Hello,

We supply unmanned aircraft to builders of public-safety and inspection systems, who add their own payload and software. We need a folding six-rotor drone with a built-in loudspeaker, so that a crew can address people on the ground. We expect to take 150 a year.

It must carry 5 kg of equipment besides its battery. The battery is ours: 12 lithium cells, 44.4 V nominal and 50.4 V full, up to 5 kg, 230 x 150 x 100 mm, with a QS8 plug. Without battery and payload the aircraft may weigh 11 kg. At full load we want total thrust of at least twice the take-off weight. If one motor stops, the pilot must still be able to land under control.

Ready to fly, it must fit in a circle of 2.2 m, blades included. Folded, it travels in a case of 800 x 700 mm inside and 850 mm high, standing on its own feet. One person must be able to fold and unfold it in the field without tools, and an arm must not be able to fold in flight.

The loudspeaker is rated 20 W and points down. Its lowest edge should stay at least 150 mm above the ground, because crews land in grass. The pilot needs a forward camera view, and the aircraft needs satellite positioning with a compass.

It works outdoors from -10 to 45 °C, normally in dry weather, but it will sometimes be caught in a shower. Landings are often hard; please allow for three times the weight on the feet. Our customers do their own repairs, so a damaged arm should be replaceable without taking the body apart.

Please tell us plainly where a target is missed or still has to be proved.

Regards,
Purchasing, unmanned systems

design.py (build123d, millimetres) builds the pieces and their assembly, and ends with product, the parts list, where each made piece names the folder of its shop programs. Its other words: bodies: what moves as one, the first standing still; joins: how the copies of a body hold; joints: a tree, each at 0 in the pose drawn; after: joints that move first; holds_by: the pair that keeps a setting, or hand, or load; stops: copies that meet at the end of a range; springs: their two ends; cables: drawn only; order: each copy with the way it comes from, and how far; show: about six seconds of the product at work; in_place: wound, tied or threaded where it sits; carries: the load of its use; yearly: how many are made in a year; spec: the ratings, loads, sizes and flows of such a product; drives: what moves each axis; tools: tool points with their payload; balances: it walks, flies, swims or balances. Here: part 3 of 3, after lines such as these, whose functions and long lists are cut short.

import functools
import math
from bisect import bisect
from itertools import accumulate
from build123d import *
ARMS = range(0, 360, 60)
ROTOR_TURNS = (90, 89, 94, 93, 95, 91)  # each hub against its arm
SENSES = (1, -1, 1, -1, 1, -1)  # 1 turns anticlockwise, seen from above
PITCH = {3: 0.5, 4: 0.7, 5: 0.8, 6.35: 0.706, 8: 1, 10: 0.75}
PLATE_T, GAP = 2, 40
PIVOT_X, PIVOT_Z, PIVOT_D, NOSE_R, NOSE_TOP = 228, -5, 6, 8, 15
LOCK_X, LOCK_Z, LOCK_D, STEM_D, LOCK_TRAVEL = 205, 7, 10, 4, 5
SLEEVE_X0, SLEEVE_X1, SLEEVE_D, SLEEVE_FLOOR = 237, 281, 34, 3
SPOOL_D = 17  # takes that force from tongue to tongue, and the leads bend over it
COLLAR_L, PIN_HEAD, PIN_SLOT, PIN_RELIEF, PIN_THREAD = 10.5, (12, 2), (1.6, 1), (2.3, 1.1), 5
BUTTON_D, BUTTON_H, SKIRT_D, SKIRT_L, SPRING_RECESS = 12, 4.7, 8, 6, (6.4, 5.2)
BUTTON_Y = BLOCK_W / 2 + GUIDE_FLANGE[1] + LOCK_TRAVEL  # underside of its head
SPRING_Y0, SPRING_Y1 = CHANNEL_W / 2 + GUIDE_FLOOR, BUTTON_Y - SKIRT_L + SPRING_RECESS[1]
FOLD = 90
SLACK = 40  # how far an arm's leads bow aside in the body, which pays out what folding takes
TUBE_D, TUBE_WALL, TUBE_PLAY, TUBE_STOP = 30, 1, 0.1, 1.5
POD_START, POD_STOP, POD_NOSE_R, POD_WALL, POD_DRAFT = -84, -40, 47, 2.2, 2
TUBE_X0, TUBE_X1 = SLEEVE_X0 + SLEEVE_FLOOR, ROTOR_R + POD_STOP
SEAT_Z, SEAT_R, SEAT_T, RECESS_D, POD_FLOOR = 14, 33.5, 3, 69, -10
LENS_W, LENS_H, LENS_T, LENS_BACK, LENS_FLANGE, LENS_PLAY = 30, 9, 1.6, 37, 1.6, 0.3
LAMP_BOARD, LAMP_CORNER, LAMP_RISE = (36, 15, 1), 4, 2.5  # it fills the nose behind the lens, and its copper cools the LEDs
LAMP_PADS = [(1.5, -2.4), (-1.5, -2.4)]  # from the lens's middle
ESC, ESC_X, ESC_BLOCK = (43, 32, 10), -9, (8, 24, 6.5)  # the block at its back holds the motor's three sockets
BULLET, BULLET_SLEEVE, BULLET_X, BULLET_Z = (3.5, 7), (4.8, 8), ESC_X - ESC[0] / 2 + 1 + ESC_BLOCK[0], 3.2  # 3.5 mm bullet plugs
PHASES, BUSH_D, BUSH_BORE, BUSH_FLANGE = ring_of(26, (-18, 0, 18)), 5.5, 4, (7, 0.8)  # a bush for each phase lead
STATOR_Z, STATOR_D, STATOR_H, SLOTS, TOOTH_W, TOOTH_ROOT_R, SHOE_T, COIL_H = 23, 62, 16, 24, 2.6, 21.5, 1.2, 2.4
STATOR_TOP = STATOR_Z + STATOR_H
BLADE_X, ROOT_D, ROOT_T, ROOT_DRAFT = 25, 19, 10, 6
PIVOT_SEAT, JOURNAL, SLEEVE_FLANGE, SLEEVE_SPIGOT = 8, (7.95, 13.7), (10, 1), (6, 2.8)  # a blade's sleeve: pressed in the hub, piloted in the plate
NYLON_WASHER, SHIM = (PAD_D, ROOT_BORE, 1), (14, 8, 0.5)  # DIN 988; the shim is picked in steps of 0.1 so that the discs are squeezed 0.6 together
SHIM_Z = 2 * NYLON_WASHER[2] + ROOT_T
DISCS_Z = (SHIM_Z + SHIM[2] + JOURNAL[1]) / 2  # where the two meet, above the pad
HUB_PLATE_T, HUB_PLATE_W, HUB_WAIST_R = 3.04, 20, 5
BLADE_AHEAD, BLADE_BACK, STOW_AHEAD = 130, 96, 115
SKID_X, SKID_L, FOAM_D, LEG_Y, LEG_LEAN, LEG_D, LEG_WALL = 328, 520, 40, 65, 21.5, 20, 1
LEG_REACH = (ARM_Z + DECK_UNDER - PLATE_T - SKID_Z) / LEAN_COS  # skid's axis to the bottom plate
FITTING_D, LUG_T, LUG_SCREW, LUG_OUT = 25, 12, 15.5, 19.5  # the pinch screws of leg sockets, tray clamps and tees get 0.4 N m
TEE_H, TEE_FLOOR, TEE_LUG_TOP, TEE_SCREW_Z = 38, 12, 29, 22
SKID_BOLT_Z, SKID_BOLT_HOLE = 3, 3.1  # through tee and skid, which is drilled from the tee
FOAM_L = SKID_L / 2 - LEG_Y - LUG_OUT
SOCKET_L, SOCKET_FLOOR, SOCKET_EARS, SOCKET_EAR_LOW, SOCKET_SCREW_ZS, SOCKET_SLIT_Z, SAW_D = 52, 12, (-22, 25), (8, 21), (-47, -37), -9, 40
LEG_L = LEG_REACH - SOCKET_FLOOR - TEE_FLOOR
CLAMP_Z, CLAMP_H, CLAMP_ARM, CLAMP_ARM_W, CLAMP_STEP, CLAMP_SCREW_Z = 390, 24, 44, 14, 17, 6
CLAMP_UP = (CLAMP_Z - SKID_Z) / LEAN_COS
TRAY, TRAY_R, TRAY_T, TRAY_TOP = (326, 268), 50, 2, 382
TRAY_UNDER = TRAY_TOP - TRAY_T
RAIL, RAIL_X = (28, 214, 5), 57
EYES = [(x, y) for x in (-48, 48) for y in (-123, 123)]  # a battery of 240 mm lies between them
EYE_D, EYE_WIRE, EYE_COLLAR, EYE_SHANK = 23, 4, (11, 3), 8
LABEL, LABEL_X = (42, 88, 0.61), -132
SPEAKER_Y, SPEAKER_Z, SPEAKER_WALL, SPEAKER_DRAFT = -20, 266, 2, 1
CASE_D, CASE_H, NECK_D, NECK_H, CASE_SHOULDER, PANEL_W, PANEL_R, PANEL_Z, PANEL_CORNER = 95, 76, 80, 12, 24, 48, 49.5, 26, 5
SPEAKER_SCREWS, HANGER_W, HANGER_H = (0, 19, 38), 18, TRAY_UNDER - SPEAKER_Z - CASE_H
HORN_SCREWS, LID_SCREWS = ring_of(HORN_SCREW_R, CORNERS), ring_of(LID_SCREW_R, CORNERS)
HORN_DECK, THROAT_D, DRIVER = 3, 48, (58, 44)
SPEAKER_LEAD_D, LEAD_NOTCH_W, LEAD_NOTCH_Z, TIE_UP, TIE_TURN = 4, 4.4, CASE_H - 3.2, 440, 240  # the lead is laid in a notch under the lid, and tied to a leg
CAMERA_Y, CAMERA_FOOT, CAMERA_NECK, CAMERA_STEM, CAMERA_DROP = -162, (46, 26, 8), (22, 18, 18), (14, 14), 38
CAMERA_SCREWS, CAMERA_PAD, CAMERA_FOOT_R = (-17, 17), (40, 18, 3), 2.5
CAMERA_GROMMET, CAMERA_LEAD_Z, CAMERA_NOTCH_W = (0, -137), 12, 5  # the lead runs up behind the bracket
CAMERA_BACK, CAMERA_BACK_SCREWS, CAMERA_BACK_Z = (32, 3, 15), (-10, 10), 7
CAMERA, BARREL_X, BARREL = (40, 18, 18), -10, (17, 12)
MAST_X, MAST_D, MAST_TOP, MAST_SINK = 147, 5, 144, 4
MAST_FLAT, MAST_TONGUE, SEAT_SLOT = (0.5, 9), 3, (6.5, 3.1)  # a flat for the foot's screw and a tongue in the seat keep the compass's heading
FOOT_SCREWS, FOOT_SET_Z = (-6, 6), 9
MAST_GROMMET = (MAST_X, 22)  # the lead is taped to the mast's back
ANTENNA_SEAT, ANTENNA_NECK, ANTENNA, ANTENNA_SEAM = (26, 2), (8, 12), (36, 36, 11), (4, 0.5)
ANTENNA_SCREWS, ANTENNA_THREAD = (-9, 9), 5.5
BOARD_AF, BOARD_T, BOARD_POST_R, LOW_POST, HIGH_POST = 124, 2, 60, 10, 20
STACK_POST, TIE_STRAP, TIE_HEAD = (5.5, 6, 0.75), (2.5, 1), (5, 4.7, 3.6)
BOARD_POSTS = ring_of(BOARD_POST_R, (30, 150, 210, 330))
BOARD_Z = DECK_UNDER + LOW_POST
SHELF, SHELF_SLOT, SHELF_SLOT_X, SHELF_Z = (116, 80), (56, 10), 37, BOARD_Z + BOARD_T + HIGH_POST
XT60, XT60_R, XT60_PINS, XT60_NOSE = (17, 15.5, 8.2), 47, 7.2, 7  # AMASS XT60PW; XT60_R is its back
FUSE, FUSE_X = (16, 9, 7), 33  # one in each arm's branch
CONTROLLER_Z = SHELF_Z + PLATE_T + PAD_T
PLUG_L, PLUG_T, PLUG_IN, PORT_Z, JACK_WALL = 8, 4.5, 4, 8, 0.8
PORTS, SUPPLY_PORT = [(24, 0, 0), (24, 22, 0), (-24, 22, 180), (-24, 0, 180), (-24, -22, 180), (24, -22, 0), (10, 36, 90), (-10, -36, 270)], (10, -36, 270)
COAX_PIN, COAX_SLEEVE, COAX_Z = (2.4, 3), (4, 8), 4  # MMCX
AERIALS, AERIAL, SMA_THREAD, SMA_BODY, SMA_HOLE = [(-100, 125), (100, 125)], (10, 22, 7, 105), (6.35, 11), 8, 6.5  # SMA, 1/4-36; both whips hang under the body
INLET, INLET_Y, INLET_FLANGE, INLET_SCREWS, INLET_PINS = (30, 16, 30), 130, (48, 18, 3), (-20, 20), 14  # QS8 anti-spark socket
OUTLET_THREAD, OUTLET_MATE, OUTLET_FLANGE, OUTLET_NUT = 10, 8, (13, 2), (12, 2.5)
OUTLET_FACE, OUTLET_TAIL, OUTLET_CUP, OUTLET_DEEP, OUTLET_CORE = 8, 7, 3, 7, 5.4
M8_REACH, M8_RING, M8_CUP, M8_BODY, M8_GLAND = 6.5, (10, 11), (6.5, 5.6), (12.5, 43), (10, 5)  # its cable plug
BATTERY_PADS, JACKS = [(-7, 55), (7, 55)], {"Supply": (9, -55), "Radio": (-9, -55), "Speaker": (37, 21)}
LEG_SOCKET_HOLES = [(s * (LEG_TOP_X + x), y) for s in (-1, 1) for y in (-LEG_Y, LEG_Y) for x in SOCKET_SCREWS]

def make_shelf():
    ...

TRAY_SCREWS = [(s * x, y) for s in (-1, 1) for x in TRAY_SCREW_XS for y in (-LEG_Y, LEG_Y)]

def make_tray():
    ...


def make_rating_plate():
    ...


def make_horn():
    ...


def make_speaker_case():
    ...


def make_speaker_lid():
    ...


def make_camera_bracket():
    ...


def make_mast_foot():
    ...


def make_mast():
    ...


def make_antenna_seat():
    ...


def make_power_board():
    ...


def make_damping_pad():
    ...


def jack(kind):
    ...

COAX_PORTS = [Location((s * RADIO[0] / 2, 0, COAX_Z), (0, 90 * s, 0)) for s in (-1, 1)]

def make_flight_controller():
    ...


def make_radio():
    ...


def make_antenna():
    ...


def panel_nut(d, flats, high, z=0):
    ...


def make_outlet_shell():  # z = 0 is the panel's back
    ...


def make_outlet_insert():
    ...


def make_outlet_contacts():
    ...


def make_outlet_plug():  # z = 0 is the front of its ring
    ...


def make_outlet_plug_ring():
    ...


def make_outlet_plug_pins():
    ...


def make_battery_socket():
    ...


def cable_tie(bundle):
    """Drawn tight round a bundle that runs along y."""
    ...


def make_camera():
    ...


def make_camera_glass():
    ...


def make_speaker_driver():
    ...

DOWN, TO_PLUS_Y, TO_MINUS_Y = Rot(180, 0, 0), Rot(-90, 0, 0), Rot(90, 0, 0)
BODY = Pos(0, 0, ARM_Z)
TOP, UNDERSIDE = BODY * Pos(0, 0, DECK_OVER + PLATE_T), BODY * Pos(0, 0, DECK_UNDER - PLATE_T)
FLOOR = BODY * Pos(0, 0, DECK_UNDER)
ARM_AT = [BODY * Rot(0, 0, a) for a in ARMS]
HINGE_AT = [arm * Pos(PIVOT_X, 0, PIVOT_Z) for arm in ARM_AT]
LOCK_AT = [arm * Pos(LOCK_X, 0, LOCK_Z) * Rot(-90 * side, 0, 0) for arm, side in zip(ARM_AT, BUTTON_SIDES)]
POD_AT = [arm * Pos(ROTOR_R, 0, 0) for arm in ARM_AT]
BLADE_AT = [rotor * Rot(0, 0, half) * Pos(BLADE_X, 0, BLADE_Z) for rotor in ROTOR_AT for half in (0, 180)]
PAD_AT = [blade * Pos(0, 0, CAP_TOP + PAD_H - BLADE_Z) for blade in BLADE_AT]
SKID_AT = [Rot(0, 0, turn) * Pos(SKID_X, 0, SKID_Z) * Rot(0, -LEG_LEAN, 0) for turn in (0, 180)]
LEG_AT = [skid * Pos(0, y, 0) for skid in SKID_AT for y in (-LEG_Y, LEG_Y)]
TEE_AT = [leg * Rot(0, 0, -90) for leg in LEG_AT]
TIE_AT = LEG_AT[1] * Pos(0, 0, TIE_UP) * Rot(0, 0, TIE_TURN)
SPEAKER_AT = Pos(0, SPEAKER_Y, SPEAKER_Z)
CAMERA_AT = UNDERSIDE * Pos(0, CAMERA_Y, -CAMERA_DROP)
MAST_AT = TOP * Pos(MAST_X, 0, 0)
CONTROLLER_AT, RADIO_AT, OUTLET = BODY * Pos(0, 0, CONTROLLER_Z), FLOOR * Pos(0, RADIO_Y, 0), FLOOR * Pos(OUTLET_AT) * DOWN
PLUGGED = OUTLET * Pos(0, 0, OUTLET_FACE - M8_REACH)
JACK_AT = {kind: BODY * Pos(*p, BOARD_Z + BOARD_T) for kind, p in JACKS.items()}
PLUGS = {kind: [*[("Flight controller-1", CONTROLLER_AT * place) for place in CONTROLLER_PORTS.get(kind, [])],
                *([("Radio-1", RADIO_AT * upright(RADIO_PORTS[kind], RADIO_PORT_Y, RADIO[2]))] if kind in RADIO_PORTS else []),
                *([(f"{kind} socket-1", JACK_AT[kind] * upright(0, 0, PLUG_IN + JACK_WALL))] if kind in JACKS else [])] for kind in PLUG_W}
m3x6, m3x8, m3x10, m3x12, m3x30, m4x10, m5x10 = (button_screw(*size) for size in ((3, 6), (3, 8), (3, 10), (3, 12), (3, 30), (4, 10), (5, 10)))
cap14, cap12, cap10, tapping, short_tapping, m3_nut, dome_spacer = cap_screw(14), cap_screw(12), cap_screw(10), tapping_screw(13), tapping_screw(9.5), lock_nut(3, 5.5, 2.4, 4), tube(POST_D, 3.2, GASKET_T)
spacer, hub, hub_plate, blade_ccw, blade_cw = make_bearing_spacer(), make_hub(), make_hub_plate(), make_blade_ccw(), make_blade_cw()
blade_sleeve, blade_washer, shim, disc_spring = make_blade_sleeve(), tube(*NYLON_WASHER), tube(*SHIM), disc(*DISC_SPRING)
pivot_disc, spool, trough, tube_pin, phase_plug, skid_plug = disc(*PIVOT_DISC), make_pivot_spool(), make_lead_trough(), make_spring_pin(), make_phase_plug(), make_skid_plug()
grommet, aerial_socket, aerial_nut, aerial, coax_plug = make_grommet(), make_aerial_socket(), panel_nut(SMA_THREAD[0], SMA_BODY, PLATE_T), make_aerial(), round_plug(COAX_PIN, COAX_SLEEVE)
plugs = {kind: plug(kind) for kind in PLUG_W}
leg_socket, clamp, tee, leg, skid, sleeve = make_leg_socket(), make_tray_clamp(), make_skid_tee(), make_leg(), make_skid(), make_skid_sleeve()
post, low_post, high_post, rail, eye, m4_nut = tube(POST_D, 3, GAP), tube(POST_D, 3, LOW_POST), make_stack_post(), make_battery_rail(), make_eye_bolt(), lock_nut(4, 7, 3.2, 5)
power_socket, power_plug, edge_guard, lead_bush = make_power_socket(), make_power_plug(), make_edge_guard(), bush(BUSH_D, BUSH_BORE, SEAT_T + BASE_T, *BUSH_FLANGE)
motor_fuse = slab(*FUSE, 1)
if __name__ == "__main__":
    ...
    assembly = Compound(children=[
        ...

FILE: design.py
        *[at * blade_ccw for k, at in enumerate(BLADE_AT) if SENSES[k // 2] > 0],  # Blade CCW
        *[at * blade_cw for k, at in enumerate(BLADE_AT) if SENSES[k // 2] < 0],  # Blade CW
        *[at * blade_sleeve for at in PAD_AT],  # Blade sleeve
        *[at * Pos(0, 0, z) * blade_washer for at in PAD_AT for z in (0, NYLON_WASHER[2] + ROOT_T)],  # Blade washer
        *[at * Pos(0, 0, SHIM_Z) * shim for at in PAD_AT],  # Blade shim
        *[at * Pos(0, 0, DISCS_Z) * Rot(turn, 0, 0) * disc_spring for at in PAD_AT for turn in (180, 0)],  # Disc spring
        *[at * Pos(0, 0, JOURNAL[1] + HUB_PLATE_T) * m4x10 for at in PAD_AT],  # Blade bolt
        *[at * Pos(0, 0, LEG_REACH) * leg_socket for at in LEG_AT],  # Leg socket
        *[FLOOR * Pos(p) * m4x10 for p in LEG_SOCKET_HOLES],  # Leg socket screw
        *[at * Pos(-LUG_SCREW, LUG_T / 2, LEG_REACH + z) * TO_PLUS_Y * cap12 for at in LEG_AT for z in SOCKET_SCREW_ZS],  # Leg screw
        *[at * Pos(0, 0, TEE_FLOOR) * leg for at in LEG_AT],  # Leg
        *[at * Pos(0, 0, CLAMP_UP) * clamp for at in LEG_AT],  # Tray clamp
        *[at * Pos(LUG_SCREW, LUG_T / 2, CLAMP_UP + z) * TO_PLUS_Y * cap12 for at in LEG_AT for z in (-CLAMP_SCREW_Z, CLAMP_SCREW_Z)],  # Clamp screw
        *[at * tee for at in TEE_AT],  # Skid tee
        *[at * Pos(x, LUG_T / 2, TEE_SCREW_Z) * TO_PLUS_Y * cap12 for at in TEE_AT for x in (-LUG_SCREW, LUG_SCREW)],  # Tee screw
        *[at * Pos(0, -SKID_L / 2, 0) * TO_PLUS_Y * skid for at in SKID_AT],  # Skid
        *[at * Pos(0, FITTING_D / 2, SKID_BOLT_Z) * TO_PLUS_Y * m3x30 for at in TEE_AT],  # Skid bolt
        *[at * Pos(0, -FITTING_D / 2, SKID_BOLT_Z) * TO_MINUS_Y * m3_nut for at in TEE_AT],  # Skid nut
        *[at * turn * Pos(0, 0, SKID_L / 2) * skid_plug for at in SKID_AT for turn in (TO_MINUS_Y, TO_PLUS_Y)],  # Skid plug
        *[at * Pos(0, y, 0) * TO_PLUS_Y * sleeve for at in SKID_AT for y in (-SKID_L / 2, SKID_L / 2 - FOAM_L)],  # Skid sleeve
        Pos(0, 0, TRAY_UNDER) * make_tray(),  # Tray-1
        *[Pos(*p, TRAY_TOP) * m3x8 for p in TRAY_SCREWS],  # Tray screw
        *[Pos(x, 0, TRAY_TOP) * rail for x in (-RAIL_X, RAIL_X)],  # Battery rail
        Pos(LABEL_X, 0, TRAY_TOP) * make_rating_plate(),  # Rating plate-1
        *[Pos(*p, TRAY_TOP) * eye for p in EYES],  # Eye bolt
        *[Pos(*p, TRAY_UNDER) * DOWN * m4_nut for p in EYES],  # Eye nut
        SPEAKER_AT * make_speaker_case(),  # Speaker case-1
        SPEAKER_AT * Pos(0, 0, CASE_H) * make_speaker_lid(),  # Speaker lid-1
        *[SPEAKER_AT * Pos(*p, CASE_H + SPEAKER_WALL) * tapping for p in LID_SCREWS],  # Lid screw
        SPEAKER_AT * make_horn(),  # Horn-1
        SPEAKER_AT * make_speaker_driver(),  # Speaker driver-1
        *[SPEAKER_AT * Pos(*p, -HORN_DECK) * DOWN * tapping for p in HORN_SCREWS],  # Horn screw
        *[Pos(x, 0, TRAY_TOP) * tapping for x in SPEAKER_SCREWS],  # Speaker screw
        UNDERSIDE * Pos(0, CAMERA_Y, 0) * make_camera_bracket(),  # Camera bracket-1
        *[FLOOR * Pos(x, CAMERA_Y, 0) * short_tapping for x in CAMERA_SCREWS],  # Bracket screw
        CAMERA_AT * make_camera(),  # Camera-1
        CAMERA_AT * Pos(BARREL_X, 1.5 - CAMERA[1] / 2 - BARREL[1], -CAMERA[2] / 2) * TO_MINUS_Y * make_camera_glass(),  # Camera lens-1
        *[CAMERA_AT * Pos(x, CAMERA[1] / 2 + CAMERA_BACK[1], -CAMERA_BACK_Z) * TO_PLUS_Y * m3x8 for x in CAMERA_BACK_SCREWS],  # Camera screw
        MAST_AT * make_mast_foot(),  # Mast foot-1

        *[MAST_AT * Pos(x, 0, -PLATE_T) * DOWN * m3x8 for x in FOOT_SCREWS],  # Foot screw
        MAST_AT * Pos(0, 0, MAST_SINK) * make_mast(),  # Mast-1
        MAST_AT * Pos(0, MAST_FLAT[0] - MAST_D / 2 - 8, FOOT_SET_Z) * TO_MINUS_Y * m3x8,  # Mast screw-1
        MAST_AT * Pos(0, 0, MAST_TOP) * make_antenna_seat(),  # Antenna seat-1
        MAST_AT * Pos(0, 0, MAST_TOP + ANTENNA_SEAT[1]) * make_antenna(),  # Antenna-1
        *[MAST_AT * Pos(x, 0, MAST_TOP) * DOWN * m3x6 for x in ANTENNA_SCREWS],  # Antenna screw
        *[FLOOR * Pos(p) * low_post for p in BOARD_POSTS],  # Board post
        *[UNDERSIDE * Pos(p) * DOWN * m3x6 for p in BOARD_POSTS],  # Board screw
        BODY * Pos(0, 0, BOARD_Z) * make_power_board(),  # Power board-1
        *[at * Pos(XT60_R, 0, BOARD_Z + BOARD_T) * power_socket for at in ARM_AT],  # Power socket
        *[at * Pos(FUSE_X, 0, BOARD_Z + BOARD_T) * motor_fuse for at in ARM_AT],  # Motor fuse
        *[at * Pos(XT60_R + XT60[0] - XT60_NOSE, 0, BOARD_Z + BOARD_T) * power_plug for at in ARM_AT],  # Power plug
        *[BODY * Pos(*p, BOARD_Z + BOARD_T) * high_post for p in BOARD_POSTS],  # Shelf post
        BODY * Pos(0, 0, SHELF_Z) * make_shelf(),  # Shelf-1
        *[BODY * Pos(*p, SHELF_Z + PLATE_T) * m3x6 for p in BOARD_POSTS],  # Shelf screw
        BODY * Pos(0, 0, SHELF_Z + PLATE_T) * make_damping_pad(),  # Damping pad-1
        CONTROLLER_AT * make_flight_controller(),  # Flight controller-1
        JACK_AT["Supply"] * jack("Supply"),  # Supply socket-1
        JACK_AT["Radio"] * jack("Radio"),  # Radio socket-1
        JACK_AT["Speaker"] * jack("Speaker"),  # Speaker socket-1
        *[at * plugs["Supply"] for _, at in PLUGS["Supply"]],  # Supply plug
        *[at * plugs["Signal"] for _, at in PLUGS["Signal"]],  # Signal plug
        *[at * plugs["Radio"] for _, at in PLUGS["Radio"]],  # Radio plug
        *[at * plugs["Camera"] for _, at in PLUGS["Camera"]],  # Camera plug
        *[at * plugs["Speaker"] for _, at in PLUGS["Speaker"]],  # Speaker plug
        RADIO_AT * make_radio(),  # Radio-1
        *[RADIO_AT * place * coax_plug for place in COAX_PORTS],  # Coax plug
        *[FLOOR * Pos(p) * aerial_socket for p in AERIALS],  # Aerial socket
        *[UNDERSIDE * Pos(p) * DOWN * aerial_nut for p in AERIALS],  # Aerial nut
        *[FLOOR * Pos(*p, -SMA_THREAD[1]) * DOWN * aerial for p in AERIALS],  # Aerial
        OUTLET * make_outlet_shell(),  # Outlet-1
        OUTLET * make_outlet_insert(),  # Outlet insert-1
        OUTLET * make_outlet_contacts(),  # Outlet contacts-1
        OUTLET * panel_nut(OUTLET_THREAD + 0.08, *OUTLET_NUT, PLATE_T),  # Outlet nut-1
        PLUGGED * make_outlet_plug(),  # Outlet plug-1
        PLUGGED * make_outlet_plug_ring(),  # Outlet plug ring-1
        PLUGGED * make_outlet_plug_pins(),  # Outlet plug pins-1
        FLOOR * Pos(0, INLET_Y, 0) * make_battery_socket(),  # Battery socket-1
        *[UNDERSIDE * Pos(x, INLET_Y, 0) * DOWN * m3x10 for x in INLET_SCREWS],  # Inlet screw
        *[FLOOR * Pos(x, INLET_Y, INLET_FLANGE[2]) * m3_nut for x in INLET_SCREWS],  # Inlet nut
        *[at * grommet for at in (FLOOR * Pos(CAMERA_GROMMET), TOP * Pos(MAST_GROMMET))],  # Grommet
        TIE_AT * Pos(SPEAKER_LEAD_D / 2, 0, 0) * TO_MINUS_Y * cable_tie(LEG_D + SPEAKER_LEAD_D),  # Leg tie-1
        SPEAKER_AT * Pos(0, PANEL_R - SPEAKER_WALL - TIE_HEAD[1] / 2 - 0.3, LEAD_NOTCH_Z) * cable_tie(SPEAKER_LEAD_D),  # Relief tie-1
    ])


def spot(at, *p):
    """A point of a frame, in the product's coordinates."""
    return [round(v, 3) for v in (at * Pos(*p)).position]


def way(at, *d):
    return [round(v, 5) for v in ((at * Pos(*d)).position - at.position).normalized()]


def copies(name, count, block=0):
    """That many copies of a piece, after block times as many."""
    return [f"{name}-{block * count + k + 1}" for k in range(count)]


def put(names, side=None, travel=30):
    names = [names] if isinstance(names, str) else names
    return {"put": names, "from": side, "travel": travel} if side else {"put": names}


def group(name, *steps):
    return {"group": name, "steps": list(steps)}


def made(folder, material, finish, **more):
    return {"folder": folder, "material": material, "finish": finish, **more}


def bought(name, material, finish, grams, **more):
    return {"bought": name, "material": material, "finish": finish, "grams": grams, **more}


def carbon_tube(outer, bore, length):
    grams, section = 1.55e-3 * math.pi / 4 * (outer ** 2 - bore ** 2) * length, f"tube {outer:g} x {bore:g}" if bore else f"rod {outer:g}"
    return bought(f"carbon fibre {section}, 3K matt, sold cut to {length:.0f} mm", "carbon fibre", CARBON, round(grams, 1))


def thread(male, d, start, end):
    return {"male": male, "d": d, "pitch": PITCH[d], "from": list(start), "to": list(end)}


def blade_copy(arm, k):
    return f"Blade {'CCW' if SENSES[arm] > 0 else 'CW'}-{arm // 2 * 2 + k + 1}"


def stowed(arm):
    """The rotor's and blades' angles with both blades lying back along the arm."""
    hub = SENSES[arm] * (180 - STOW_AHEAD) % 360
    return {f"rotor {arm + 1}": (hub - ROTOR_TURNS[arm]) * SENSES[arm] % 360, f"blade {arm + 1}a": STOW_AHEAD, f"blade {arm + 1}b": STOW_AHEAD - 180}


def cable(d, colour, *stations):
    """stations: body, frame, point and direction in that frame."""
    return {"d": d, "finish": f"{colour} rubber", "through": [[body, spot(at, *p), way(at, *heading)] for body, at, p, heading in stations]}


UP, BELOW, OUT, BACK, AHEAD = [0, 0, 1], [0, 0, -1], (1, 0, 0), [0, 1, 0], [0, -1, 0]
LAMINATE, ALLOY, STRONG = "phenolic laminate", "aluminium 6061-T6", "aluminium 7075-T6"
BLACK, DARK, PAINTED, CARBON = "#1c1d20 anodised aluminium", "#2b2c2f anodised aluminium", "#1c1d20 paint", "#2b2c2f plastic"
PLUG_Z, SIGNAL_Z = BOARD_Z + BOARD_T + XT60[2] / 2, CONTROLLER_Z + PORT_Z


def tail(kind, k, sense=1):
    """Where a lead leaves a plug, or with sense -1 enters it."""
    return "frame", PLUGS[kind][k][1], (PLUG_L / 2, 0, 0), (sense, 0, 0)


def arm_cables(i):
    arm, at, pod, bow = f"arm {i + 1}", ARM_AT[i], POD_AT[i], SLACK * (-1, 1, -1, 1, 1, -1)[i]
    esc_back, esc_z, saddle = ESC_X - ESC[0] / 2, POD_FLOOR + ESC[2] / 2, PIVOT_Z + SPOOL_D / 2 + 1.8

    def onward(y, z):
        """From the bow of slack in the body, through the trough under the lock's stem, over the spool and down the tube to the controller; z is its height in the bundle."""
        return [("frame", at, (118, bow + 2 * y, 2 + 2 * z), OUT), ("frame", at, (170, y, z - 1), OUT), ("frame", at, (LOCK_X, y, z), OUT), ("frame", at, (PIVOT_X - 4, y, saddle + z - 0.4), (1, 0, 0.2)),
                (arm, at, (TUBE_X0 + 6, y, saddle + z - 0.6), OUT), (arm, at, (SLEEVE_X1 + 30, y, z), OUT), (arm, pod, (POD_START, y, z - 2), OUT), (arm, pod, (esc_back, 2 * y, esc_z + z / 2), OUT)]

    _, y, turn = PORTS[i]
    aside = math.copysign(22, math.sin(math.radians(turn - ARMS[i]))) if y else 0
    return [*[cable(3.5, colour, ("frame", at, (XT60_R + XT60[0] - XT60_NOSE + 16, s * XT60_PINS / 2, PLUG_Z), OUT), *onward(s * 1.8, 0)) for s, colour in ((1, "red"), (-1, "black"))],
            cable(3, "grey", tail("Signal", i), ("frame", at, (68, aside, SIGNAL_Z - 1), OUT), *onward(0, 2.9)),
            *[cable(3.5, colour, (arm, pod, (BULLET_X + BULLET_SLEEVE[1], y, BULLET_Z), OUT), (arm, pod, (x - 10.6, y, BULLET_Z), OUT), (arm, pod, (x, y, BULLET_Z + 10.6), UP), (arm, pod, (x, y, STATOR_Z - COIL_H), UP))
              for (x, y), colour in zip(PHASES, ("blue", "yellow", "orange"))],
            *[cable(1.2, colour, (arm, pod, (ESC_X + ESC[0] / 2, y, esc_z + 2), OUT), (arm, pod, (LENS_BACK - LAMP_BOARD[2], y, z), OUT)) for (y, z), colour in zip(LAMP_PADS, ("red", "black"))]]


def aerial_cable(k):
    (x, y), s, z = AERIALS[k], 2 * k - 1, COAX_Z
    return cable(2.5, "brown", ("frame", FLOOR, (x, y - SMA_BODY / 2 - COAX_SLEEVE[1], z), AHEAD), ("frame", FLOOR, (s * 100, 80, z), AHEAD), ("frame", FLOOR, (s * 75, 20, z - 2), AHEAD),
                 ("frame", FLOOR, (s * 72, -72, z - 2), AHEAD), ("frame", RADIO_AT * COAX_PORTS[k], (0, 0, COAX_SLEEVE[1]), BELOW))


def block_steps(i):
    n = i + 1
    return [group(f"block {n}", put(f"Hinge block-{n}"), put(f"Button guide-{n}", way(LOCK_AT[i], *UP)), put(f"Lead trough-{n}", UP, 40)), put(f"@block {n}", UP, 50), put(copies("Lower block screw", 6, i), BELOW)]


def arm_steps(i):
    """The arm is built and wired aside; its plugs pass the socket and the trough before spool, bolt and lock pin go in."""
    n, at, near = i + 1, ARM_AT[i], way(LOCK_AT[i], *UP)
    out, far, rings = way(at, *OUT), [-v for v in near], list(zip(copies("Bearing outer ring", 2, i), copies("Bearing inner ring", 2, i)))
    return [group(f"bell {n}", put(f"Bell cap-{n}"), put(f"Rotor yoke-{n}", BELOW), put(f"Magnet ring-{n}", BELOW), put(f"Motor shaft-{n}", UP, 45)),
            group(f"motor {n}", put(f"Motor base-{n}"), put(list(rings[0]), BELOW), put(f"Bearing spacer-{n}", UP), put(list(rings[1]), UP),
                  put(copies("Lead bush", 3, i), UP), put([f"Stator-{n}", f"Winding-{n}"], UP), put(f"@bell {n}", UP, 40),
                  put(f"Shaft washer-{n}", BELOW), put(f"Shaft screw-{n}", BELOW)),
            group(f"pod top {n}", put(f"Pod upper shell-{n}"), put(f"@motor {n}", UP), put(copies("Motor screw", 4, i), BELOW)),
            group(f"lamp {n}", put(f"Lens-{n}"), put(f"Lamp board-{n}", way(at, -1, 0, 0))),
            # The phase plugs go in while the pod's top is held 30 mm above, which their leads allow
            group(f"pod tub {n}", put(f"Pod lower shell-{n}"), put(f"Speed controller-{n}", UP), put(f"@lamp {n}", UP), put(copies("Phase plug", 3, i), out, 10)),
            group(f"whole arm {n}", put(f"Arm socket-{n}"), *[put(washer, side) for washer, side in zip(copies("Pivot washer", 2, i), (far, near))], put(f"Edge guard-{n}", out, 50), put(f"Arm tube-{n}", out, 50),
                  put(copies("Socket screw", 2, i), way(at, *BACK)), put(f"@pod tub {n}", BELOW), put(f"@pod top {n}", UP), put(copies("Ear screw", 4, i), UP), put(copies("Nose screw", 2, i), BELOW),
                  put(f"Socket pin-{n}", way(at, *BACK)), put(f"Pod pin-{n}", BELOW)),
            group(f"pivot {n}", put(f"Pivot bolt-{n}"), *[put(spring, far, 45) for spring in copies("Pivot disc", 2, i)]),
            put(f"@whole arm {n}", out, 70), put(f"Pivot spool-{n}", BELOW), put(f"@pivot {n}", near, 50), put(f"Nut washer-{n}", far), put(f"Pivot nut-{n}", far),
            put(f"Lock pin-{n}", far, 55), put(f"Lock spring-{n}", near), put(f"Lock button-{n}", near), put(f"Power plug-{n}", out, 12)]


def plug_steps(controller):
    """The plugs of the flight controller, or all the others."""
    return [put(f"{kind} plug-{k + 1}", way(at, *OUT), 10) for kind, places in PLUGS.items() for k, (socket, at) in enumerate(places) if (socket == "Flight controller-1") == controller]


def propeller_steps(i):
    n, washers, springs = i + 1, copies("Blade washer", 4, i), copies("Disc spring", 4, i)
    return [group(f"hub {n}", put(f"Hub-{n}"), put(copies("Blade sleeve", 2, i), BELOW)), put(f"@hub {n}", UP), put(copies("Hub screw", 4, i), UP),
            put(washers[::2], UP), put([blade_copy(i, 0), blade_copy(i, 1)], UP), put(washers[1::2], UP), put(copies("Blade shim", 2, i), UP), put(springs[::2], UP), put(springs[1::2], UP),
            put(f"Hub plate-{n}", UP), put(copies("Blade bolt", 2, i), UP), put(f"Hub plate screw-{n}", UP)]


def gear_steps(s):
    at, legs = SKID_AT[s], (2 * s + 1, 2 * s + 2)
    up, side, ends = way(at, *UP), way(at, *BACK), (way(at, *AHEAD), way(at, *BACK))
    return [put(copies("Leg", 2, s), up, 400), put(copies("Clamp screw", 4, s), side), put(copies("Leg socket", 2, s), up, 50), put(copies("Leg screw", 4, s), side),
            group(f"skid {s + 1}", put(f"Skid-{s + 1}"), *[put(f"Skid tee-{n}", end, 230) for n, end in zip(legs, ends)], *[put(f"Skid sleeve-{n}", end, 190) for n, end in zip(legs, ends)],
                  *[put(f"Skid plug-{n}", end) for n, end in zip(legs, ends)]),
            put(f"@skid {s + 1}", way(at, *BELOW), 35), put(copies("Tee screw", 4, s), way(at, *OUT)), put(copies("Skid bolt", 2, s), way(at, *OUT), 35), put(copies("Skid nut", 2, s), way(at, -1, 0, 0))]


SIX = range(len(ARMS))
BLADES = [(i, k, f"blade {i + 1}{'ab'[k]}") for i in SIX for k in (0, 1)]
STOWED = {joint: angle for i in SIX for joint, angle in stowed(i).items()}
SERIES = {"Supply": "GH, 6 ways", "Signal": "GH, 5 ways", "Radio": "GH, 4 ways", "Camera": "GH, 3 ways", "Speaker": "PH, 3 ways"}
M8_SOCKET, M8_PLUG = "circular connector M8 A, 3 pins, panel, rear mount, 60 V, 3 A", "circular cable plug M8 A, 3 pins, straight, 60 V, 3 A"
DRIVE_PARTS = "wound stator 6216, 24 slots, 180 KV, 44.4 V, 60 A"

product = {
    "name": "Folding carbon hexacopter with loudspeaker",
    "yearly": 150,
    "balances": True,
    "pieces": {
        # Carbon laminate can't be had or routed here: the plates and the tray, which carry, are of 7075, and the walls and the shelf of phenolic laminate
        "Bottom plate": made("bottom_plate", STRONG, DARK),
        "Top plate": made("top_plate", STRONG, DARK),
        "Tray": made("tray", STRONG, DARK),
        "Side wall": made("side_wall", LAMINATE, CARBON),
        "Shelf": made("shelf", LAMINATE, CARBON),
        # The tubes come from a tube maker, ground and cut to length, and so does the mast's rod with its flats
        "Arm tube": carbon_tube(TUBE_D, TUBE_D - 2 * TUBE_WALL, TUBE_X1 - TUBE_X0),
        "Leg": carbon_tube(LEG_D, LEG_D - 2 * LEG_WALL, LEG_L),
        "Skid": carbon_tube(LEG_D, LEG_D - 2 * LEG_WALL, SKID_L),
        "Mast": carbon_tube(MAST_D, 0, MAST_TOP + ANTENNA_SEAT[1] - MAST_SINK),
        "Dome": made("dome", "ASA", "#08090b paint"),
        "Dome gasket": made("dome_gasket", "foam", "black rubber"),  # EPDM sponge
        "Hinge block": made("hinge_block", ALLOY, BLACK),
        "Arm socket": made("arm_socket", ALLOY, BLACK),
        "Pivot spool": made("pivot_spool", "acetal (POM)", "black plastic"),
        "Lead trough": made("lead_trough", "PA12", "#232427 plastic"),
        "Lock pin": made("lock_pin", "stainless steel 303", "stainless steel", threads=[thread(True, 3, (0, 0, SPRING_Y1 + PIN_RELIEF[1]), (0, 0, SPRING_Y1 + PIN_THREAD))]),
        "Lock button": made("lock_button", ALLOY, "#c01820 anodised aluminium", threads=[thread(False, 3, (0, 0, SPRING_Y1), (0, 0, BUTTON_Y + BUTTON_H))]),
        "Button guide": made("button_guide", "brass C360", "brass"),
        "Lock spring": made("lock_spring", "stainless steel 304", "stainless steel"),
        "Pod upper shell": made("pod_upper", "aluminium A380", PAINTED),
        "Pod lower shell": made("pod_lower", "aluminium A380", PAINTED),
        "Lens": made("lens", "PC", "#e9e6e4 plastic"),
        "Lamp board": made("lamp_board", "FR4", "white plastic"),
        "Motor base": made("motor_base", ALLOY, BLACK),
        "Bearing spacer": made("bearing_spacer", ALLOY, "plain aluminium"),
        "Rotor yoke": made("rotor_yoke", "mild steel S235", PAINTED),
        "Bell cap": made("bell_cap", ALLOY, BLACK),  # each finished bell is balanced to G6.3 with epoxy putty under its cap
        "Motor shaft": made("motor_shaft", "stainless steel 420", "stainless steel"),
        "Hub": made("hub", ALLOY, BLACK),
        "Hub plate": made("hub_plate", ALLOY, BLACK),
        "Blade sleeve": made("blade_sleeve", "stainless steel 303", "stainless steel"),
        "Blade CCW": made("blade_ccw", "PA6-GF30", "#3a3f45 plastic"),
        "Blade CW": made("blade_cw", "PA6-GF30", "#3a3f45 plastic"),  # blades are paired on a balancing beam, to 5 g mm
        "Leg socket": made("leg_socket", ALLOY, BLACK),
        "Tray clamp": made("tray_clamp", ALLOY, BLACK),
        "Skid tee": made("skid_tee", ALLOY, BLACK),
        "Skid sleeve": made("skid_sleeve", "foam", "#333335 rubber"),
        "Battery rail": made("battery_rail", "foam", "#141517 rubber"),
        "Rating plate": made("rating_plate", "aluminium 5052-H32", "plain aluminium"),
        "Speaker case": made("speaker_case", "PA12", "#232427 paint"),
        "Speaker lid": made("speaker_lid", "PA12", "#232427 plastic"),
        "Horn": made("horn", "ASA", "#232427 plastic"),
        "Camera bracket": made("camera_bracket", "PA12", "#232427 plastic"),
        "Mast foot": made("mast_foot", ALLOY, BLACK),
        "Antenna seat": made("antenna_seat", ALLOY, BLACK),
        "Power board": made("power_board", "FR4", "green plastic"),
        "Damping pad": made("damping_pad", "foam", "grey rubber"),
        "Stator": bought(DRIVE_PARTS, "electrical steel", "steel", 155),
        "Winding": bought(DRIVE_PARTS, "copper", "copper", 67),
        "Magnet ring": bought("motor rotor magnets, set of 28 arcs in a nylon spacing comb, NdFeB N45SH", "neodymium", "nickel", 31),
        "Bearing outer ring": bought("sealed ball bearing 698-2RS, 8 x 19 x 6", "steel", "steel", 8.1),
        "Bearing inner ring": bought("sealed ball bearing 698-2RS, 8 x 19 x 6", "steel", "steel", 2.5),
        "Speed controller": bought("potted sensorless speed controller (ESC), 12S 50.4 V, 80 A, with 12 V lamp output", "epoxy", "#30343a plastic", 55),
        "Flight controller": bought("flight controller with gyroscopes, accelerometers and barometer, 5 V 3 W", "aluminium", "plain aluminium", 85),
        "Radio": bought("radio receiver and video link 2.4 GHz, 12 V 6 W", "aluminium", "plain aluminium", 60),
        "Antenna": bought("satellite receiver with compass, 5 V 0.5 W", "ABS", "#232427 plastic", 24, threads=[thread(False, 3, (x, 0, 0), (x, 0, ANTENNA_THREAD)) for x in ANTENNA_SCREWS]),
        "Camera": bought("pilot's camera 1080p with lamp, 12 V 3 W", "ABS", "#16171a plastic", 35, threads=[thread(False, 3, (x, CAMERA[1] / 2, -CAMERA_BACK_Z), (x, CAMERA[1] / 2 - 7, -CAMERA_BACK_Z)) for x in CAMERA_BACK_SCREWS]),
        "Camera lens": bought("pilot's camera 1080p with lamp, 12 V 3 W", "glass", "#8a4a30 plastic", 1),
        "Speaker driver": bought("loudspeaker driver 58 mm with amplifier, 24 to 60 V, 20 W", "steel", "blackened steel", 290),
        "Power socket": bought("connector AMASS XT60PW-F, 60 A", "PA6", "yellow plastic", 4),
        "Power plug": bought("connector plug AMASS XT60-M, 60 A", "PA6", "yellow plastic", 4),
        "Motor fuse": bought("surface-mount fuse 80 A, 75 V DC, slow", "PA6", "white plastic", 2),
        **{f"{kind} plug": bought(f"connector plug JST {series}", "PA6", "white plastic", 0.3) for kind, series in SERIES.items()},
        **{f"{kind} socket": bought(f"connector socket JST {SERIES[kind]}, upright, for the board", "PA6", "white plastic", 0.3) for kind in JACKS},
        "Phase plug": bought("bullet connector plug 3.5 mm, gold plated, sleeved, 60 A", "brass", "black plastic", 0.8),
        "Coax plug": bought("coaxial connector plug MMCX for RG316", "brass", "brass", 0.7),
        "Aerial": bought("whip aerial 2.4 GHz, 3 dBi, SMA plug", "ABS", "black plastic", 8, threads=[thread(False, SMA_THREAD[0], (0, 0, -5), (0, 0, 0))]),
        "Aerial socket": bought("coaxial bulkhead socket SMA, right angle, for RG316", "brass", "brass", 5, threads=[thread(True, SMA_THREAD[0], (0, 0, -1), (0, 0, -SMA_THREAD[1]))]),
        "Aerial nut": bought("panel nut 1/4-36 for an SMA socket", "brass", "brass", 0.4, threads=[thread(False, SMA_THREAD[0], (0, 0, 0), (0, 0, PLATE_T))]),
        "Outlet": bought(M8_SOCKET, "brass, nickel plated", "nickel", 4.5,
                         threads=[thread(True, OUTLET_THREAD, (0, 0, 0), (0, 0, OUTLET_FACE)), thread(False, OUTLET_MATE, (0, 0, OUTLET_FACE - OUTLET_DEEP), (0, 0, OUTLET_FACE))]),
        "Outlet insert": bought(M8_SOCKET, "pa66", "black plastic", 0.7),
        "Outlet contacts": bought(M8_SOCKET, "brass, gold plated", "gold", 0.45),
        "Outlet nut": bought(M8_SOCKET, "brass, nickel plated", "nickel", 1, threads=[thread(False, OUTLET_THREAD, (0, 0, PLATE_T), (0, 0, PLATE_T + OUTLET_NUT[1]))]),
        "Outlet plug": bought(M8_PLUG, "pa66", "black plastic", 3),
        "Outlet plug ring": bought(M8_PLUG, "brass, nickel plated", "nickel", 2.7, threads=[thread(True, OUTLET_MATE, (0, 0, 0), (0, 0, M8_REACH))]),
        "Outlet plug pins": bought(M8_PLUG, "brass, gold plated", "gold", 0.23),
        "Battery socket": bought("anti-spark battery connector QS8, panel socket, 50.4 V, 150 A, 300 A peak", "PA6", "black plastic", 32),
        "Grommet": bought("rubber grommet for a 12 mm hole, 12 x 8, 2 mm panel", "rubber", "black rubber", 0.95, flexible=True),
        **{name: bought("cable tie 2.5 x 160, nylon, 80 N", "pa66", "black plastic", 0.45, flexible=True) for name in ("Leg tie", "Relief tie")},
        "Edge guard": bought("grommet edging for a 3 mm wall, cut to length", "PA6", "black plastic", 0.2),
        "Lead bush": bought("insulating grommet bush 5.5 x 4 x 5, flanged", "PA6", "black plastic", 0.09),
        "Skid plug": bought("round tube end plug for 20 x 1 tube, hollow", "PA6", "#333335 plastic", 2.4),
        **{name: bought("spring pin 3 x 4, ISO 8752, stainless", "stainless spring steel 301", "blackened steel", 0.13) for name in ("Socket pin", "Pod pin")},
        "Post": bought("aluminium round spacer M3 x 40, threaded, outside 6", "aluminium", "#c01820 paint", 2.4, threads=[thread(False, 3, (0, 0, 0), (0, 0, GAP))]),
        "Board post": bought("aluminium round spacer M3 x 10, threaded, outside 6", "aluminium", "plain aluminium", 0.6, threads=[thread(False, 3, (0, 0, 0), (0, 0, LOW_POST))]),
        "Shelf post": bought("male-female hexagon standoff M3 x 20 + 6, 5.5 across flats, brass", "brass", "brass", 4.45,
                             threads=[thread(True, 3, (0, 0, -STACK_POST[2]), (0, 0, -STACK_POST[1])), thread(False, 3, (0, 0, HIGH_POST), (0, 0, HIGH_POST - STACK_POST[1]))]),
        "Dome spacer": bought("aluminium round spacer M3 x 2, plain, outside 6", "aluminium", "plain aluminium", 0.1),
        "Pivot bolt": bought("shoulder screw 6 x 30, M5, ISO 7379, stainless A2-70", "stainless steel", "stainless steel", 10.4, threads=[thread(True, 5, (0, 0, -2.4), (0, 0, -9.5))]),
        "Pivot washer": bought("nylon friction washer 6.2 x 16 x 0.5", "PA6", "black plastic", 0.1),
        "Pivot disc": bought("disc spring DIN 2093 A, 12.5 x 6.2 x 0.7, 660 N, stainless", "stainless spring steel 301", "stainless steel", 0.5, flexible=True),
        "Blade washer": bought("nylon friction washer 8.2 x 16 x 1", "PA6", "black plastic", 0.17),
        "Blade shim": bought("shim ring 8 x 14 x 0.5, steel, DIN 988", "steel", "steel", 0.4),
        "Disc spring": bought("disc spring DIN 2093 C, 16 x 8.2 x 0.4, stainless", "stainless spring steel 301", "stainless steel", 0.47, flexible=True),
        "Blade bolt": {"bought": "ISO7380 M4x10", "finish": "stainless steel"},
        "Eye bolt": bought("eye bolt M4 x 8, stainless A2", "stainless steel", "stainless steel", 9, threads=[thread(True, 4, (0, 0, 0), (0, 0, -EYE_SHANK))]),
        **{name: {"bought": "ISO10511 M3"} for name in ("Inlet nut", "Skid nut")},
        "Skid bolt": {"bought": "ISO7380 M3x30", "finish": "blackened steel"},
        "Eye nut": {"bought": "ISO10511 M4"},
        "Pivot nut": {"bought": "ISO7040 M5"},
        **{name: {"bought": "ISO7089 M5"} for name in ("Nut washer", "Shaft washer")},
        **{name: {"bought": "ISO7380 M3x8", "finish": "blackened steel"} for name in ("Post screw", "Lower block screw", "Upper block screw", "Tray screw", "Camera screw", "Foot screw", "Hub plate screw")},
        **{name: {"bought": "ISO7380 M3x8", "finish": "stainless steel"} for name in ("Hub screw", "Mast screw")},
        **{name: {"bought": "ISO7380 M3x6", "finish": "blackened steel"} for name in ("Board screw", "Shelf screw", "Antenna screw")},
        **{name: {"bought": "ISO7380 M4x10"} for name in ("Motor screw", "Leg socket screw")},
        **{name: {"bought": "ISO4762 M3x12", "finish": "blackened steel"} for name in ("Socket screw", "Leg screw", "Clamp screw", "Tee screw")},
        **{name: {"bought": "TAPPING 2.9x13", "finish": "blackened steel"} for name in ("Horn screw", "Lid screw", "Speaker screw")},
        "Bracket screw": {"bought": "TAPPING 2.9x9.5", "finish": "blackened steel"},
        "Inlet screw": {"bought": "ISO7380 M3x10", "finish": "blackened steel"},
        "Dome screw": {"bought": "ISO7380 M3x12", "finish": "stainless steel"},
        "Ear screw": {"bought": "ISO4762 M3x14", "finish": "stainless steel"},
        "Nose screw": {"bought": "ISO4762 M3x10"},
        "Shaft screw": {"bought": "ISO7380 M5x10"},
    },
    "bodies": {
        "frame": ["Bottom plate-1"],
        **{f"lock {i + 1}": [f"Lock pin-{i + 1}", f"Lock button-{i + 1}"] for i in SIX},
        **{f"arm {i + 1}": [copy for name, count in (("Arm socket", 1), ("Socket screw", 2), ("Pivot washer", 2), ("Pivot spool", 1), ("Edge guard", 1), ("Arm tube", 1), ("Socket pin", 1), ("Pod pin", 1),
                                                     ("Pod upper shell", 1), ("Pod lower shell", 1), ("Ear screw", 4), ("Nose screw", 2), ("Lens", 1), ("Lamp board", 1), ("Lead bush", 3), ("Phase plug", 3),
                                                     ("Speed controller", 1), ("Motor base", 1), ("Motor screw", 4), ("Stator", 1), ("Winding", 1), ("Bearing outer ring", 2)) for copy in copies(name, count, i)] for i in SIX},
        **{f"rotor {i + 1}": [copy for name, count in (("Bell cap", 1), ("Motor shaft", 1), ("Bearing inner ring", 2), ("Bearing spacer", 1), ("Shaft washer", 1), ("Shaft screw", 1), ("Rotor yoke", 1), ("Magnet ring", 1), ("Hub", 1), ("Hub screw", 4),
                                                       ("Hub plate", 1), ("Hub plate screw", 1), ("Blade sleeve", 2), ("Blade washer", 4), ("Blade shim", 2), ("Disc spring", 4), ("Blade bolt", 2)) for copy in copies(name, count, i)] for i in SIX},
        **{name: [blade_copy(i, k)] for i, k, name in BLADES},
    },
    # Every screw in metal that has no lock nut is set with medium threadlocker. The motor's glued seats take retaining compound, and its magnets epoxy.
    "joins": [
        *[[f"{a}-{i + 1}", f"{b}-{i + 1}", how] for i in SIX for a, b, how in (
            ("Button guide", "Hinge block", "press"), ("Arm socket", "Arm tube", "clamp"), ("Pod upper shell", "Arm tube", "clamp"), ("Pod lower shell", "Arm tube", "clamp"),
            ("Lens", "Pod lower shell", "glue"), ("Lamp board", "Lens", "glue"), ("Speed controller", "Pod lower shell", "glue"), ("Stator", "Motor base", "glue"),
            ("Motor shaft", "Bell cap", "press"), ("Rotor yoke", "Bell cap", "glue"), ("Magnet ring", "Rotor yoke", "glue"), ("Edge guard", "Arm socket", "glue"),
            ("Lead trough", "Hinge block", "glue"), ("Socket pin", "Arm socket", "press"), ("Pod pin", "Pod lower shell", "press"))],
        *[[copy, f"{seat}-{i + 1}", how] for i in SIX for name, count, seat, how in (
            ("Bearing outer ring", 2, "Motor base", "glue"), ("Bearing inner ring", 2, "Motor shaft", "press"), ("Lead bush", 3, "Motor base", "glue"), ("Pivot washer", 2, "Arm socket", "glue"),
            ("Blade sleeve", 2, "Hub", "press")) for copy in copies(name, count, i)],
        *[[f"{fitting}-{n + 1}", f"Leg-{n + 1}", "clamp"] for n in range(4) for fitting in ("Leg socket", "Tray clamp", "Skid tee")],
        *[[f"{name}-{n + 1}", f"Skid-{n // 2 + 1}", "press"] for n in range(4) for name in ("Skid sleeve", "Skid plug")],
        *[[copy, "Power board-1", "solder"] for copy in (*copies("Power socket", 6), *copies("Motor fuse", 6), *[f"{kind} socket-1" for kind in JACKS])],
        # Plugs are mated by hand and held by their contacts' springs or a latch
        *[[f"Power plug-{i + 1}", f"Power socket-{i + 1}", "press"] for i in SIX],
        *[[f"{kind} plug-{k + 1}", socket, "press"] for kind, places in PLUGS.items() for k, (socket, _) in enumerate(places)],
        *[[copy, f"Speed controller-{i + 1}", "press"] for i in SIX for copy in copies("Phase plug", 3, i)],
        *[[copy, "Radio-1", "press"] for copy in copies("Coax plug", 2)],
        ["Outlet insert-1", "Outlet-1", "glue"],  # the socket comes potted
        # Rails, rating plate, pad, flight controller and radio stick by double-sided tape
        *[[copy, "Tray-1", "glue"] for copy in ("Battery rail-1", "Battery rail-2", "Rating plate-1")],
        ["Damping pad-1", "Shelf-1", "glue"], ["Flight controller-1", "Damping pad-1", "glue"], ["Radio-1", "Bottom plate-1", "glue"],
        ["Grommet-1", "Bottom plate-1", "snap"], ["Grommet-2", "Top plate-1", "snap"], ["Leg tie-1", "Leg-2", "tie"], ["Mast-1", "Mast foot-1", "glue"], ["Antenna seat-1", "Mast-1", "glue"], ["Speaker driver-1", "Horn-1", "glue"],
    ],
    "joints": [
        *[{"name": f"lock {i + 1}", "type": "slide", "on": "frame", "moves": f"lock {i + 1}", "at": spot(LOCK_AT[i], 0, 0, 0), "axis": way(LOCK_AT[i], *BELOW), "range": [0, LOCK_TRAVEL]} for i in SIX],
        *[{"name": f"fold {i + 1}", "type": "hinge", "on": "frame", "moves": f"arm {i + 1}", "at": spot(HINGE_AT[i], 0, 0, 0), "axis": way(HINGE_AT[i], *BACK), "range": [0, FOLD],
           "after": {f"lock {i + 1}": LOCK_TRAVEL, **stowed(i)}, "holds_by": [f"Lock pin-{i + 1}", f"Arm socket-{i + 1}"]} for i in SIX],
        *[{"name": f"rotor {i + 1}", "type": "hinge", "on": f"arm {i + 1}", "moves": f"rotor {i + 1}", "at": spot(POD_AT[i], 0, 0, STATOR_TOP), "axis": [0, 0, SENSES[i]]} for i in SIX],
        *[{"name": name, "type": "hinge", "on": f"rotor {i + 1}", "moves": name, "at": spot(BLADE_AT[2 * i + k], 0, 0, 0), "axis": [0, 0, SENSES[i]], "range": [-BLADE_BACK, BLADE_AHEAD],
           "holds_by": [f"Blade washer-{4 * i + 2 * k + 2}", blade_copy(i, k)]} for i, k, name in BLADES],  # the disc springs press them together
    ],
    "stops": [
        *[{"joint": f"fold {i + 1}", "at": at, "between": [f"Arm socket-{i + 1}", f"Hinge block-{i + 1}"]} for i in SIX for at in (0, FOLD)],
        *[{"joint": f"lock {i + 1}", "at": at, "between": [f"{a}-{i + 1}", f"{b}-{i + 1}"]} for i in SIX for at, a, b in ((0, "Lock pin", "Hinge block"), (LOCK_TRAVEL, "Lock button", "Button guide"))],
        *[{"joint": name, "at": at, "between": [blade_copy(i, k), f"Hub-{i + 1}"]} for i, k, name in BLADES for at in (-BLADE_BACK, BLADE_AHEAD)],
    ],
    "springs": [{"copy": f"Lock spring-{i + 1}", "from": ["frame", spot(LOCK_AT[i], 0, 0, SPRING_Y0)], "to": [f"lock {i + 1}", spot(LOCK_AT[i], 0, 0, SPRING_Y1)]} for i in SIX],
    # Direct drives: 1.17 N m in hover, 3 N m at 60 A, 5670 rpm
    "drives": [{"joint": f"rotor {i + 1}", "by": [f"Stator-{i + 1}", f"Magnet ring-{i + 1}"], "rated": 1.17, "peak": 3, "speed": 5670 * 6, "brake": False} for i in SIX],
    "tools": [{"on": "Tray-1", "at": [0, 0, TRAY_TOP], "payload_kg": 5}],
    "carries": [{"on": ["Tray-1"], "newtons": 100}],  # payload and battery

    # 44.4 V rail (50.4 V full), 66 A in hover, 290 A for seconds: from the 12-cell flight battery, which is strapped on the tray for flight and not fitted here,
    #   through the battery socket and two 8 AWG leads to the power board's six fuses and shunts, and on through six XT60 plugs and 14 AWG leads to the speed controllers, 48 A each.
    # Each motor: three 14 AWG phase leads with bullet plugs in its speed controller, which senses the windings (no encoder, no brake) and takes its command by a five-core lead from the flight controller.
    # Each lamp board: 12 V, 60 mA from its speed controller.
    # 5 V rail, 2 A (0.7 drawn), from the power board by a six-way plug: the flight controller (with the voltage and current signals), and from there the antenna.
    # 12 V rail, 1 A (0.75 drawn), from the power board by a four-way plug: the radio alone, and from there the camera. Two coaxial leads join the radio to its aerials under the body.
    # Loudspeaker: 44.4 V, 0.5 A, and the radio's audio, on a branch of its own through the outlet in the bottom plate.
    # Protection: a 2 A fuse ahead of each converter and a 1 A fuse ahead of the loudspeaker, all rated 125 V DC; the speed controllers limit their own current and heat; the battery brings its own cell monitor.
    #   Each motor's branch has its own 80 A fuse on the power board, so that one that blows stops one motor only. The frame is kept off both poles, so that one chafed lead makes no short.
    # Stop: the radio's disarm and kill commands cut all six drives; pulling the battery plug cuts the supply.
    "cables": [
        *[run for i in SIX for run in arm_cables(i)],
        *[cable(6.5, colour, ("frame", BODY, (x, INLET_Y - INLET[1] / 2, -8), AHEAD), ("frame", BODY, (x, y + 23, 15), AHEAD), ("frame", BODY, (x, y, BOARD_Z + BOARD_T), BELOW))
          for (x, y), colour in zip(BATTERY_PADS, ("black", "red"))],
        cable(3, "grey", tail("Supply", 1), ("frame", BODY, (9, -56, 14), UP), tail("Supply", 0, -1)),
        cable(3, "grey", tail("Signal", 7), ("frame", BODY, (-5, -70, 23), (0.2, -1, -0.2)), tail("Signal", 8, -1)),
        cable(3, "black", tail("Radio", 1), ("frame", BODY, (-13, -72, 14), AHEAD), tail("Radio", 0, -1)),
        *[aerial_cable(k) for k in range(len(AERIALS))],
        cable(3, "black", tail("Camera", 0), ("frame", BODY, (8, -112, 13), (-0.3, -1, 0)), ("frame", FLOOR, (*CAMERA_GROMMET, 6), BELOW), ("frame", FLOOR, (*CAMERA_GROMMET, -CAMERA_DROP), BELOW),
              ("frame", CAMERA_AT, (0, CAMERA[1] / 2 + CAMERA_BACK[1], -CAMERA_LEAD_Z), AHEAD), ("frame", CAMERA_AT, (0, CAMERA[1] / 2, -CAMERA_LEAD_Z), AHEAD)),
        cable(2.5, "black", tail("Signal", 6), ("frame", BODY, (35, 66, 32), OUT), ("frame", BODY, (80, 42, 15), (1, -0.6, -0.3)), ("frame", BODY, (MAST_X - 12, MAST_GROMMET[1], 5), OUT),
              ("frame", TOP, (*MAST_GROMMET, -5), UP), ("frame", TOP, (*MAST_GROMMET, 3), UP), ("frame", MAST_AT, (0, 11, 36), (0, -0.3, 1)), ("frame", MAST_AT, (0, 4, 72), UP), ("frame", MAST_AT, (0, 4, 108), UP),
              ("frame", MAST_AT, (0, 15.5, MAST_TOP - 2), UP), ("frame", MAST_AT, (0, 15.5, MAST_TOP + ANTENNA_SEAT[1]), UP)),
        cable(3, "black", tail("Speaker", 0), ("frame", BODY, (46.5, 20, 10), OUT), ("frame", BODY, (90, 24, 9), OUT), ("frame", OUTLET, (0, 0, -OUTLET_TAIL - OUTLET_CUP), UP)),
        cable(SPEAKER_LEAD_D, "black", ("frame", PLUGGED, (0, 0, M8_BODY[1] - M8_GLAND[0] - 2), UP), ("frame", PLUGGED, (0, 0, M8_BODY[1] + 2), UP), ("frame", TIE_AT, ((LEG_D + SPEAKER_LEAD_D) / 2, 0, 5), BELOW), ("frame", TIE_AT, ((LEG_D + SPEAKER_LEAD_D) / 2, 0, -5), BELOW),
              ("frame", LEG_AT[1], (-8, -16, CLAMP_UP - 5), BELOW), ("frame", Pos(), (150, 48, TRAY_UNDER - 22), (-1, 0, 0)), ("frame", SPEAKER_AT, (24, 80, CASE_H + 6), (-1, 0, -0.2)),
              ("frame", SPEAKER_AT, (0, PANEL_R + 5, LEAD_NOTCH_Z), AHEAD), ("frame", SPEAKER_AT, (0, PANEL_R - 9, LEAD_NOTCH_Z), AHEAD), ("frame", SPEAKER_AT, (0, 17, DRIVER[1]), BELOW)),
    ],
    "order": [
        put("Tray-1"), put(copies("Tray clamp", 4), BELOW, 45), put(copies("Tray screw", 8), UP), put(["Battery rail-1", "Battery rail-2", "Rating plate-1"], UP),
        put(copies("Eye bolt", 4), UP), put(copies("Eye nut", 4), BELOW),
        group("loudspeaker", put("Horn-1"), put("Speaker driver-1", UP), put("Speaker case-1", UP, 55), put(copies("Horn screw", 4), BELOW, 110),
              put("Relief tie-1", UP), put("Speaker lid-1", UP), put(copies("Lid screw", 4), UP)),
        put("@loudspeaker", BELOW), put(copies("Speaker screw", 3), UP),
        *gear_steps(0), *gear_steps(1),
        group("camera", put("Camera bracket-1"), put(["Camera-1", "Camera lens-1"], AHEAD), put(copies("Camera screw", 2), BACK)),
        group("board", put("Power board-1"), put([*copies("Power socket", 6), *copies("Motor fuse", 6), *[f"{kind} socket-1" for kind in JACKS]], UP)),
        group("hull", put("Bottom plate-1"), put(copies("Post", 10), UP), put(copies("Post screw", 10), BELOW), put(copies("Board post", 4), UP), put(copies("Board screw", 4), BELOW),
              put("Battery socket-1", UP), put(copies("Inlet screw", 2), BELOW), put(copies("Inlet nut", 2), UP),
              put(["Outlet-1", "Outlet insert-1", "Outlet contacts-1"], UP), put("Outlet nut-1", BELOW),
              put("Radio-1", UP), put(copies("Aerial socket", 2), UP), put(copies("Aerial nut", 2), BELOW), *[put(f"Coax plug-{k + 1}", way(place, *UP), 10) for k, place in enumerate(COAX_PORTS)],
              put("Grommet-1", UP), put("@camera", BELOW), put(copies("Bracket screw", 2), UP), put("@board", UP), put(copies("Shelf post", 4), UP), *plug_steps(False),
              *[step for i in SIX for step in block_steps(i)]),
        put("@hull", UP, 80), put(copies("Leg socket screw", 8), UP), put(["Outlet plug-1", "Outlet plug ring-1", "Outlet plug pins-1"], BELOW, 15),
        {"put": ["Leg tie-1"], "in_place": "tied"}, put(copies("Aerial", 2), BELOW, 10),
        # The body is closed to a stiff box before the arms hang on it; what follows is plugged in through the hatch
        put(copies("Side wall", 6), UP, 50),
        group("compass", put("Antenna-1"), put("Antenna seat-1", BELOW), put(copies("Antenna screw", 2), BELOW)),
        group("lid", put("Top plate-1"), put("Grommet-2", UP), put("Mast foot-1", UP), put(copies("Foot screw", 2), BELOW), put("Mast-1", UP, 60), put("Mast screw-1", AHEAD), put("@compass", UP)),
        put("@lid", UP, 40), put(copies("Upper block screw", 36), UP), put(copies("Post screw", 16)[10:], UP),
        *[step for i in SIX for step in arm_steps(i)],
        put("Shelf-1", UP), put(copies("Shelf screw", 4), UP), put("Damping pad-1", UP), put("Flight controller-1", UP), *plug_steps(True),
        put("Dome gasket-1", UP, 190), put(copies("Dome spacer", 4), UP), put("Dome-1", UP, 190), put(copies("Dome screw", 4), UP),
        *[step for i in SIX for step in propeller_steps(i)],
    ],
    "show": [
        {"move": {f"rotor {i + 1}": 1440 for i in SIX}, "seconds": 2.5, "steady": True},
        {"move": {joint: angle + 1440 * joint.startswith("rotor") for joint, angle in STOWED.items()}, "seconds": 1},
        {"move": {f"lock {i + 1}": LOCK_TRAVEL for i in SIX}, "seconds": 0.3},
        {"move": {f"fold {i + 1}": FOLD for i in SIX}, "seconds": 1.3},
        {"move": {f"fold {i + 1}": 0 for i in SIX}, "seconds": 1.3},
        {"move": {f"lock {i + 1}": 0 for i in SIX}, "seconds": 0.3},
        {"move": {joint: 1800 * joint.startswith("rotor") for joint in STOWED}, "seconds": 1},
    ],
    "spec": {"grams": 10150, "volts": 44.4,
             "loads": [{"on": "Motor base-1", "newtons": 90, "way": UP, "at": spot(POD_AT[0], 0, 0, STATOR_Z)}]},  # one rotor's full thrust
}
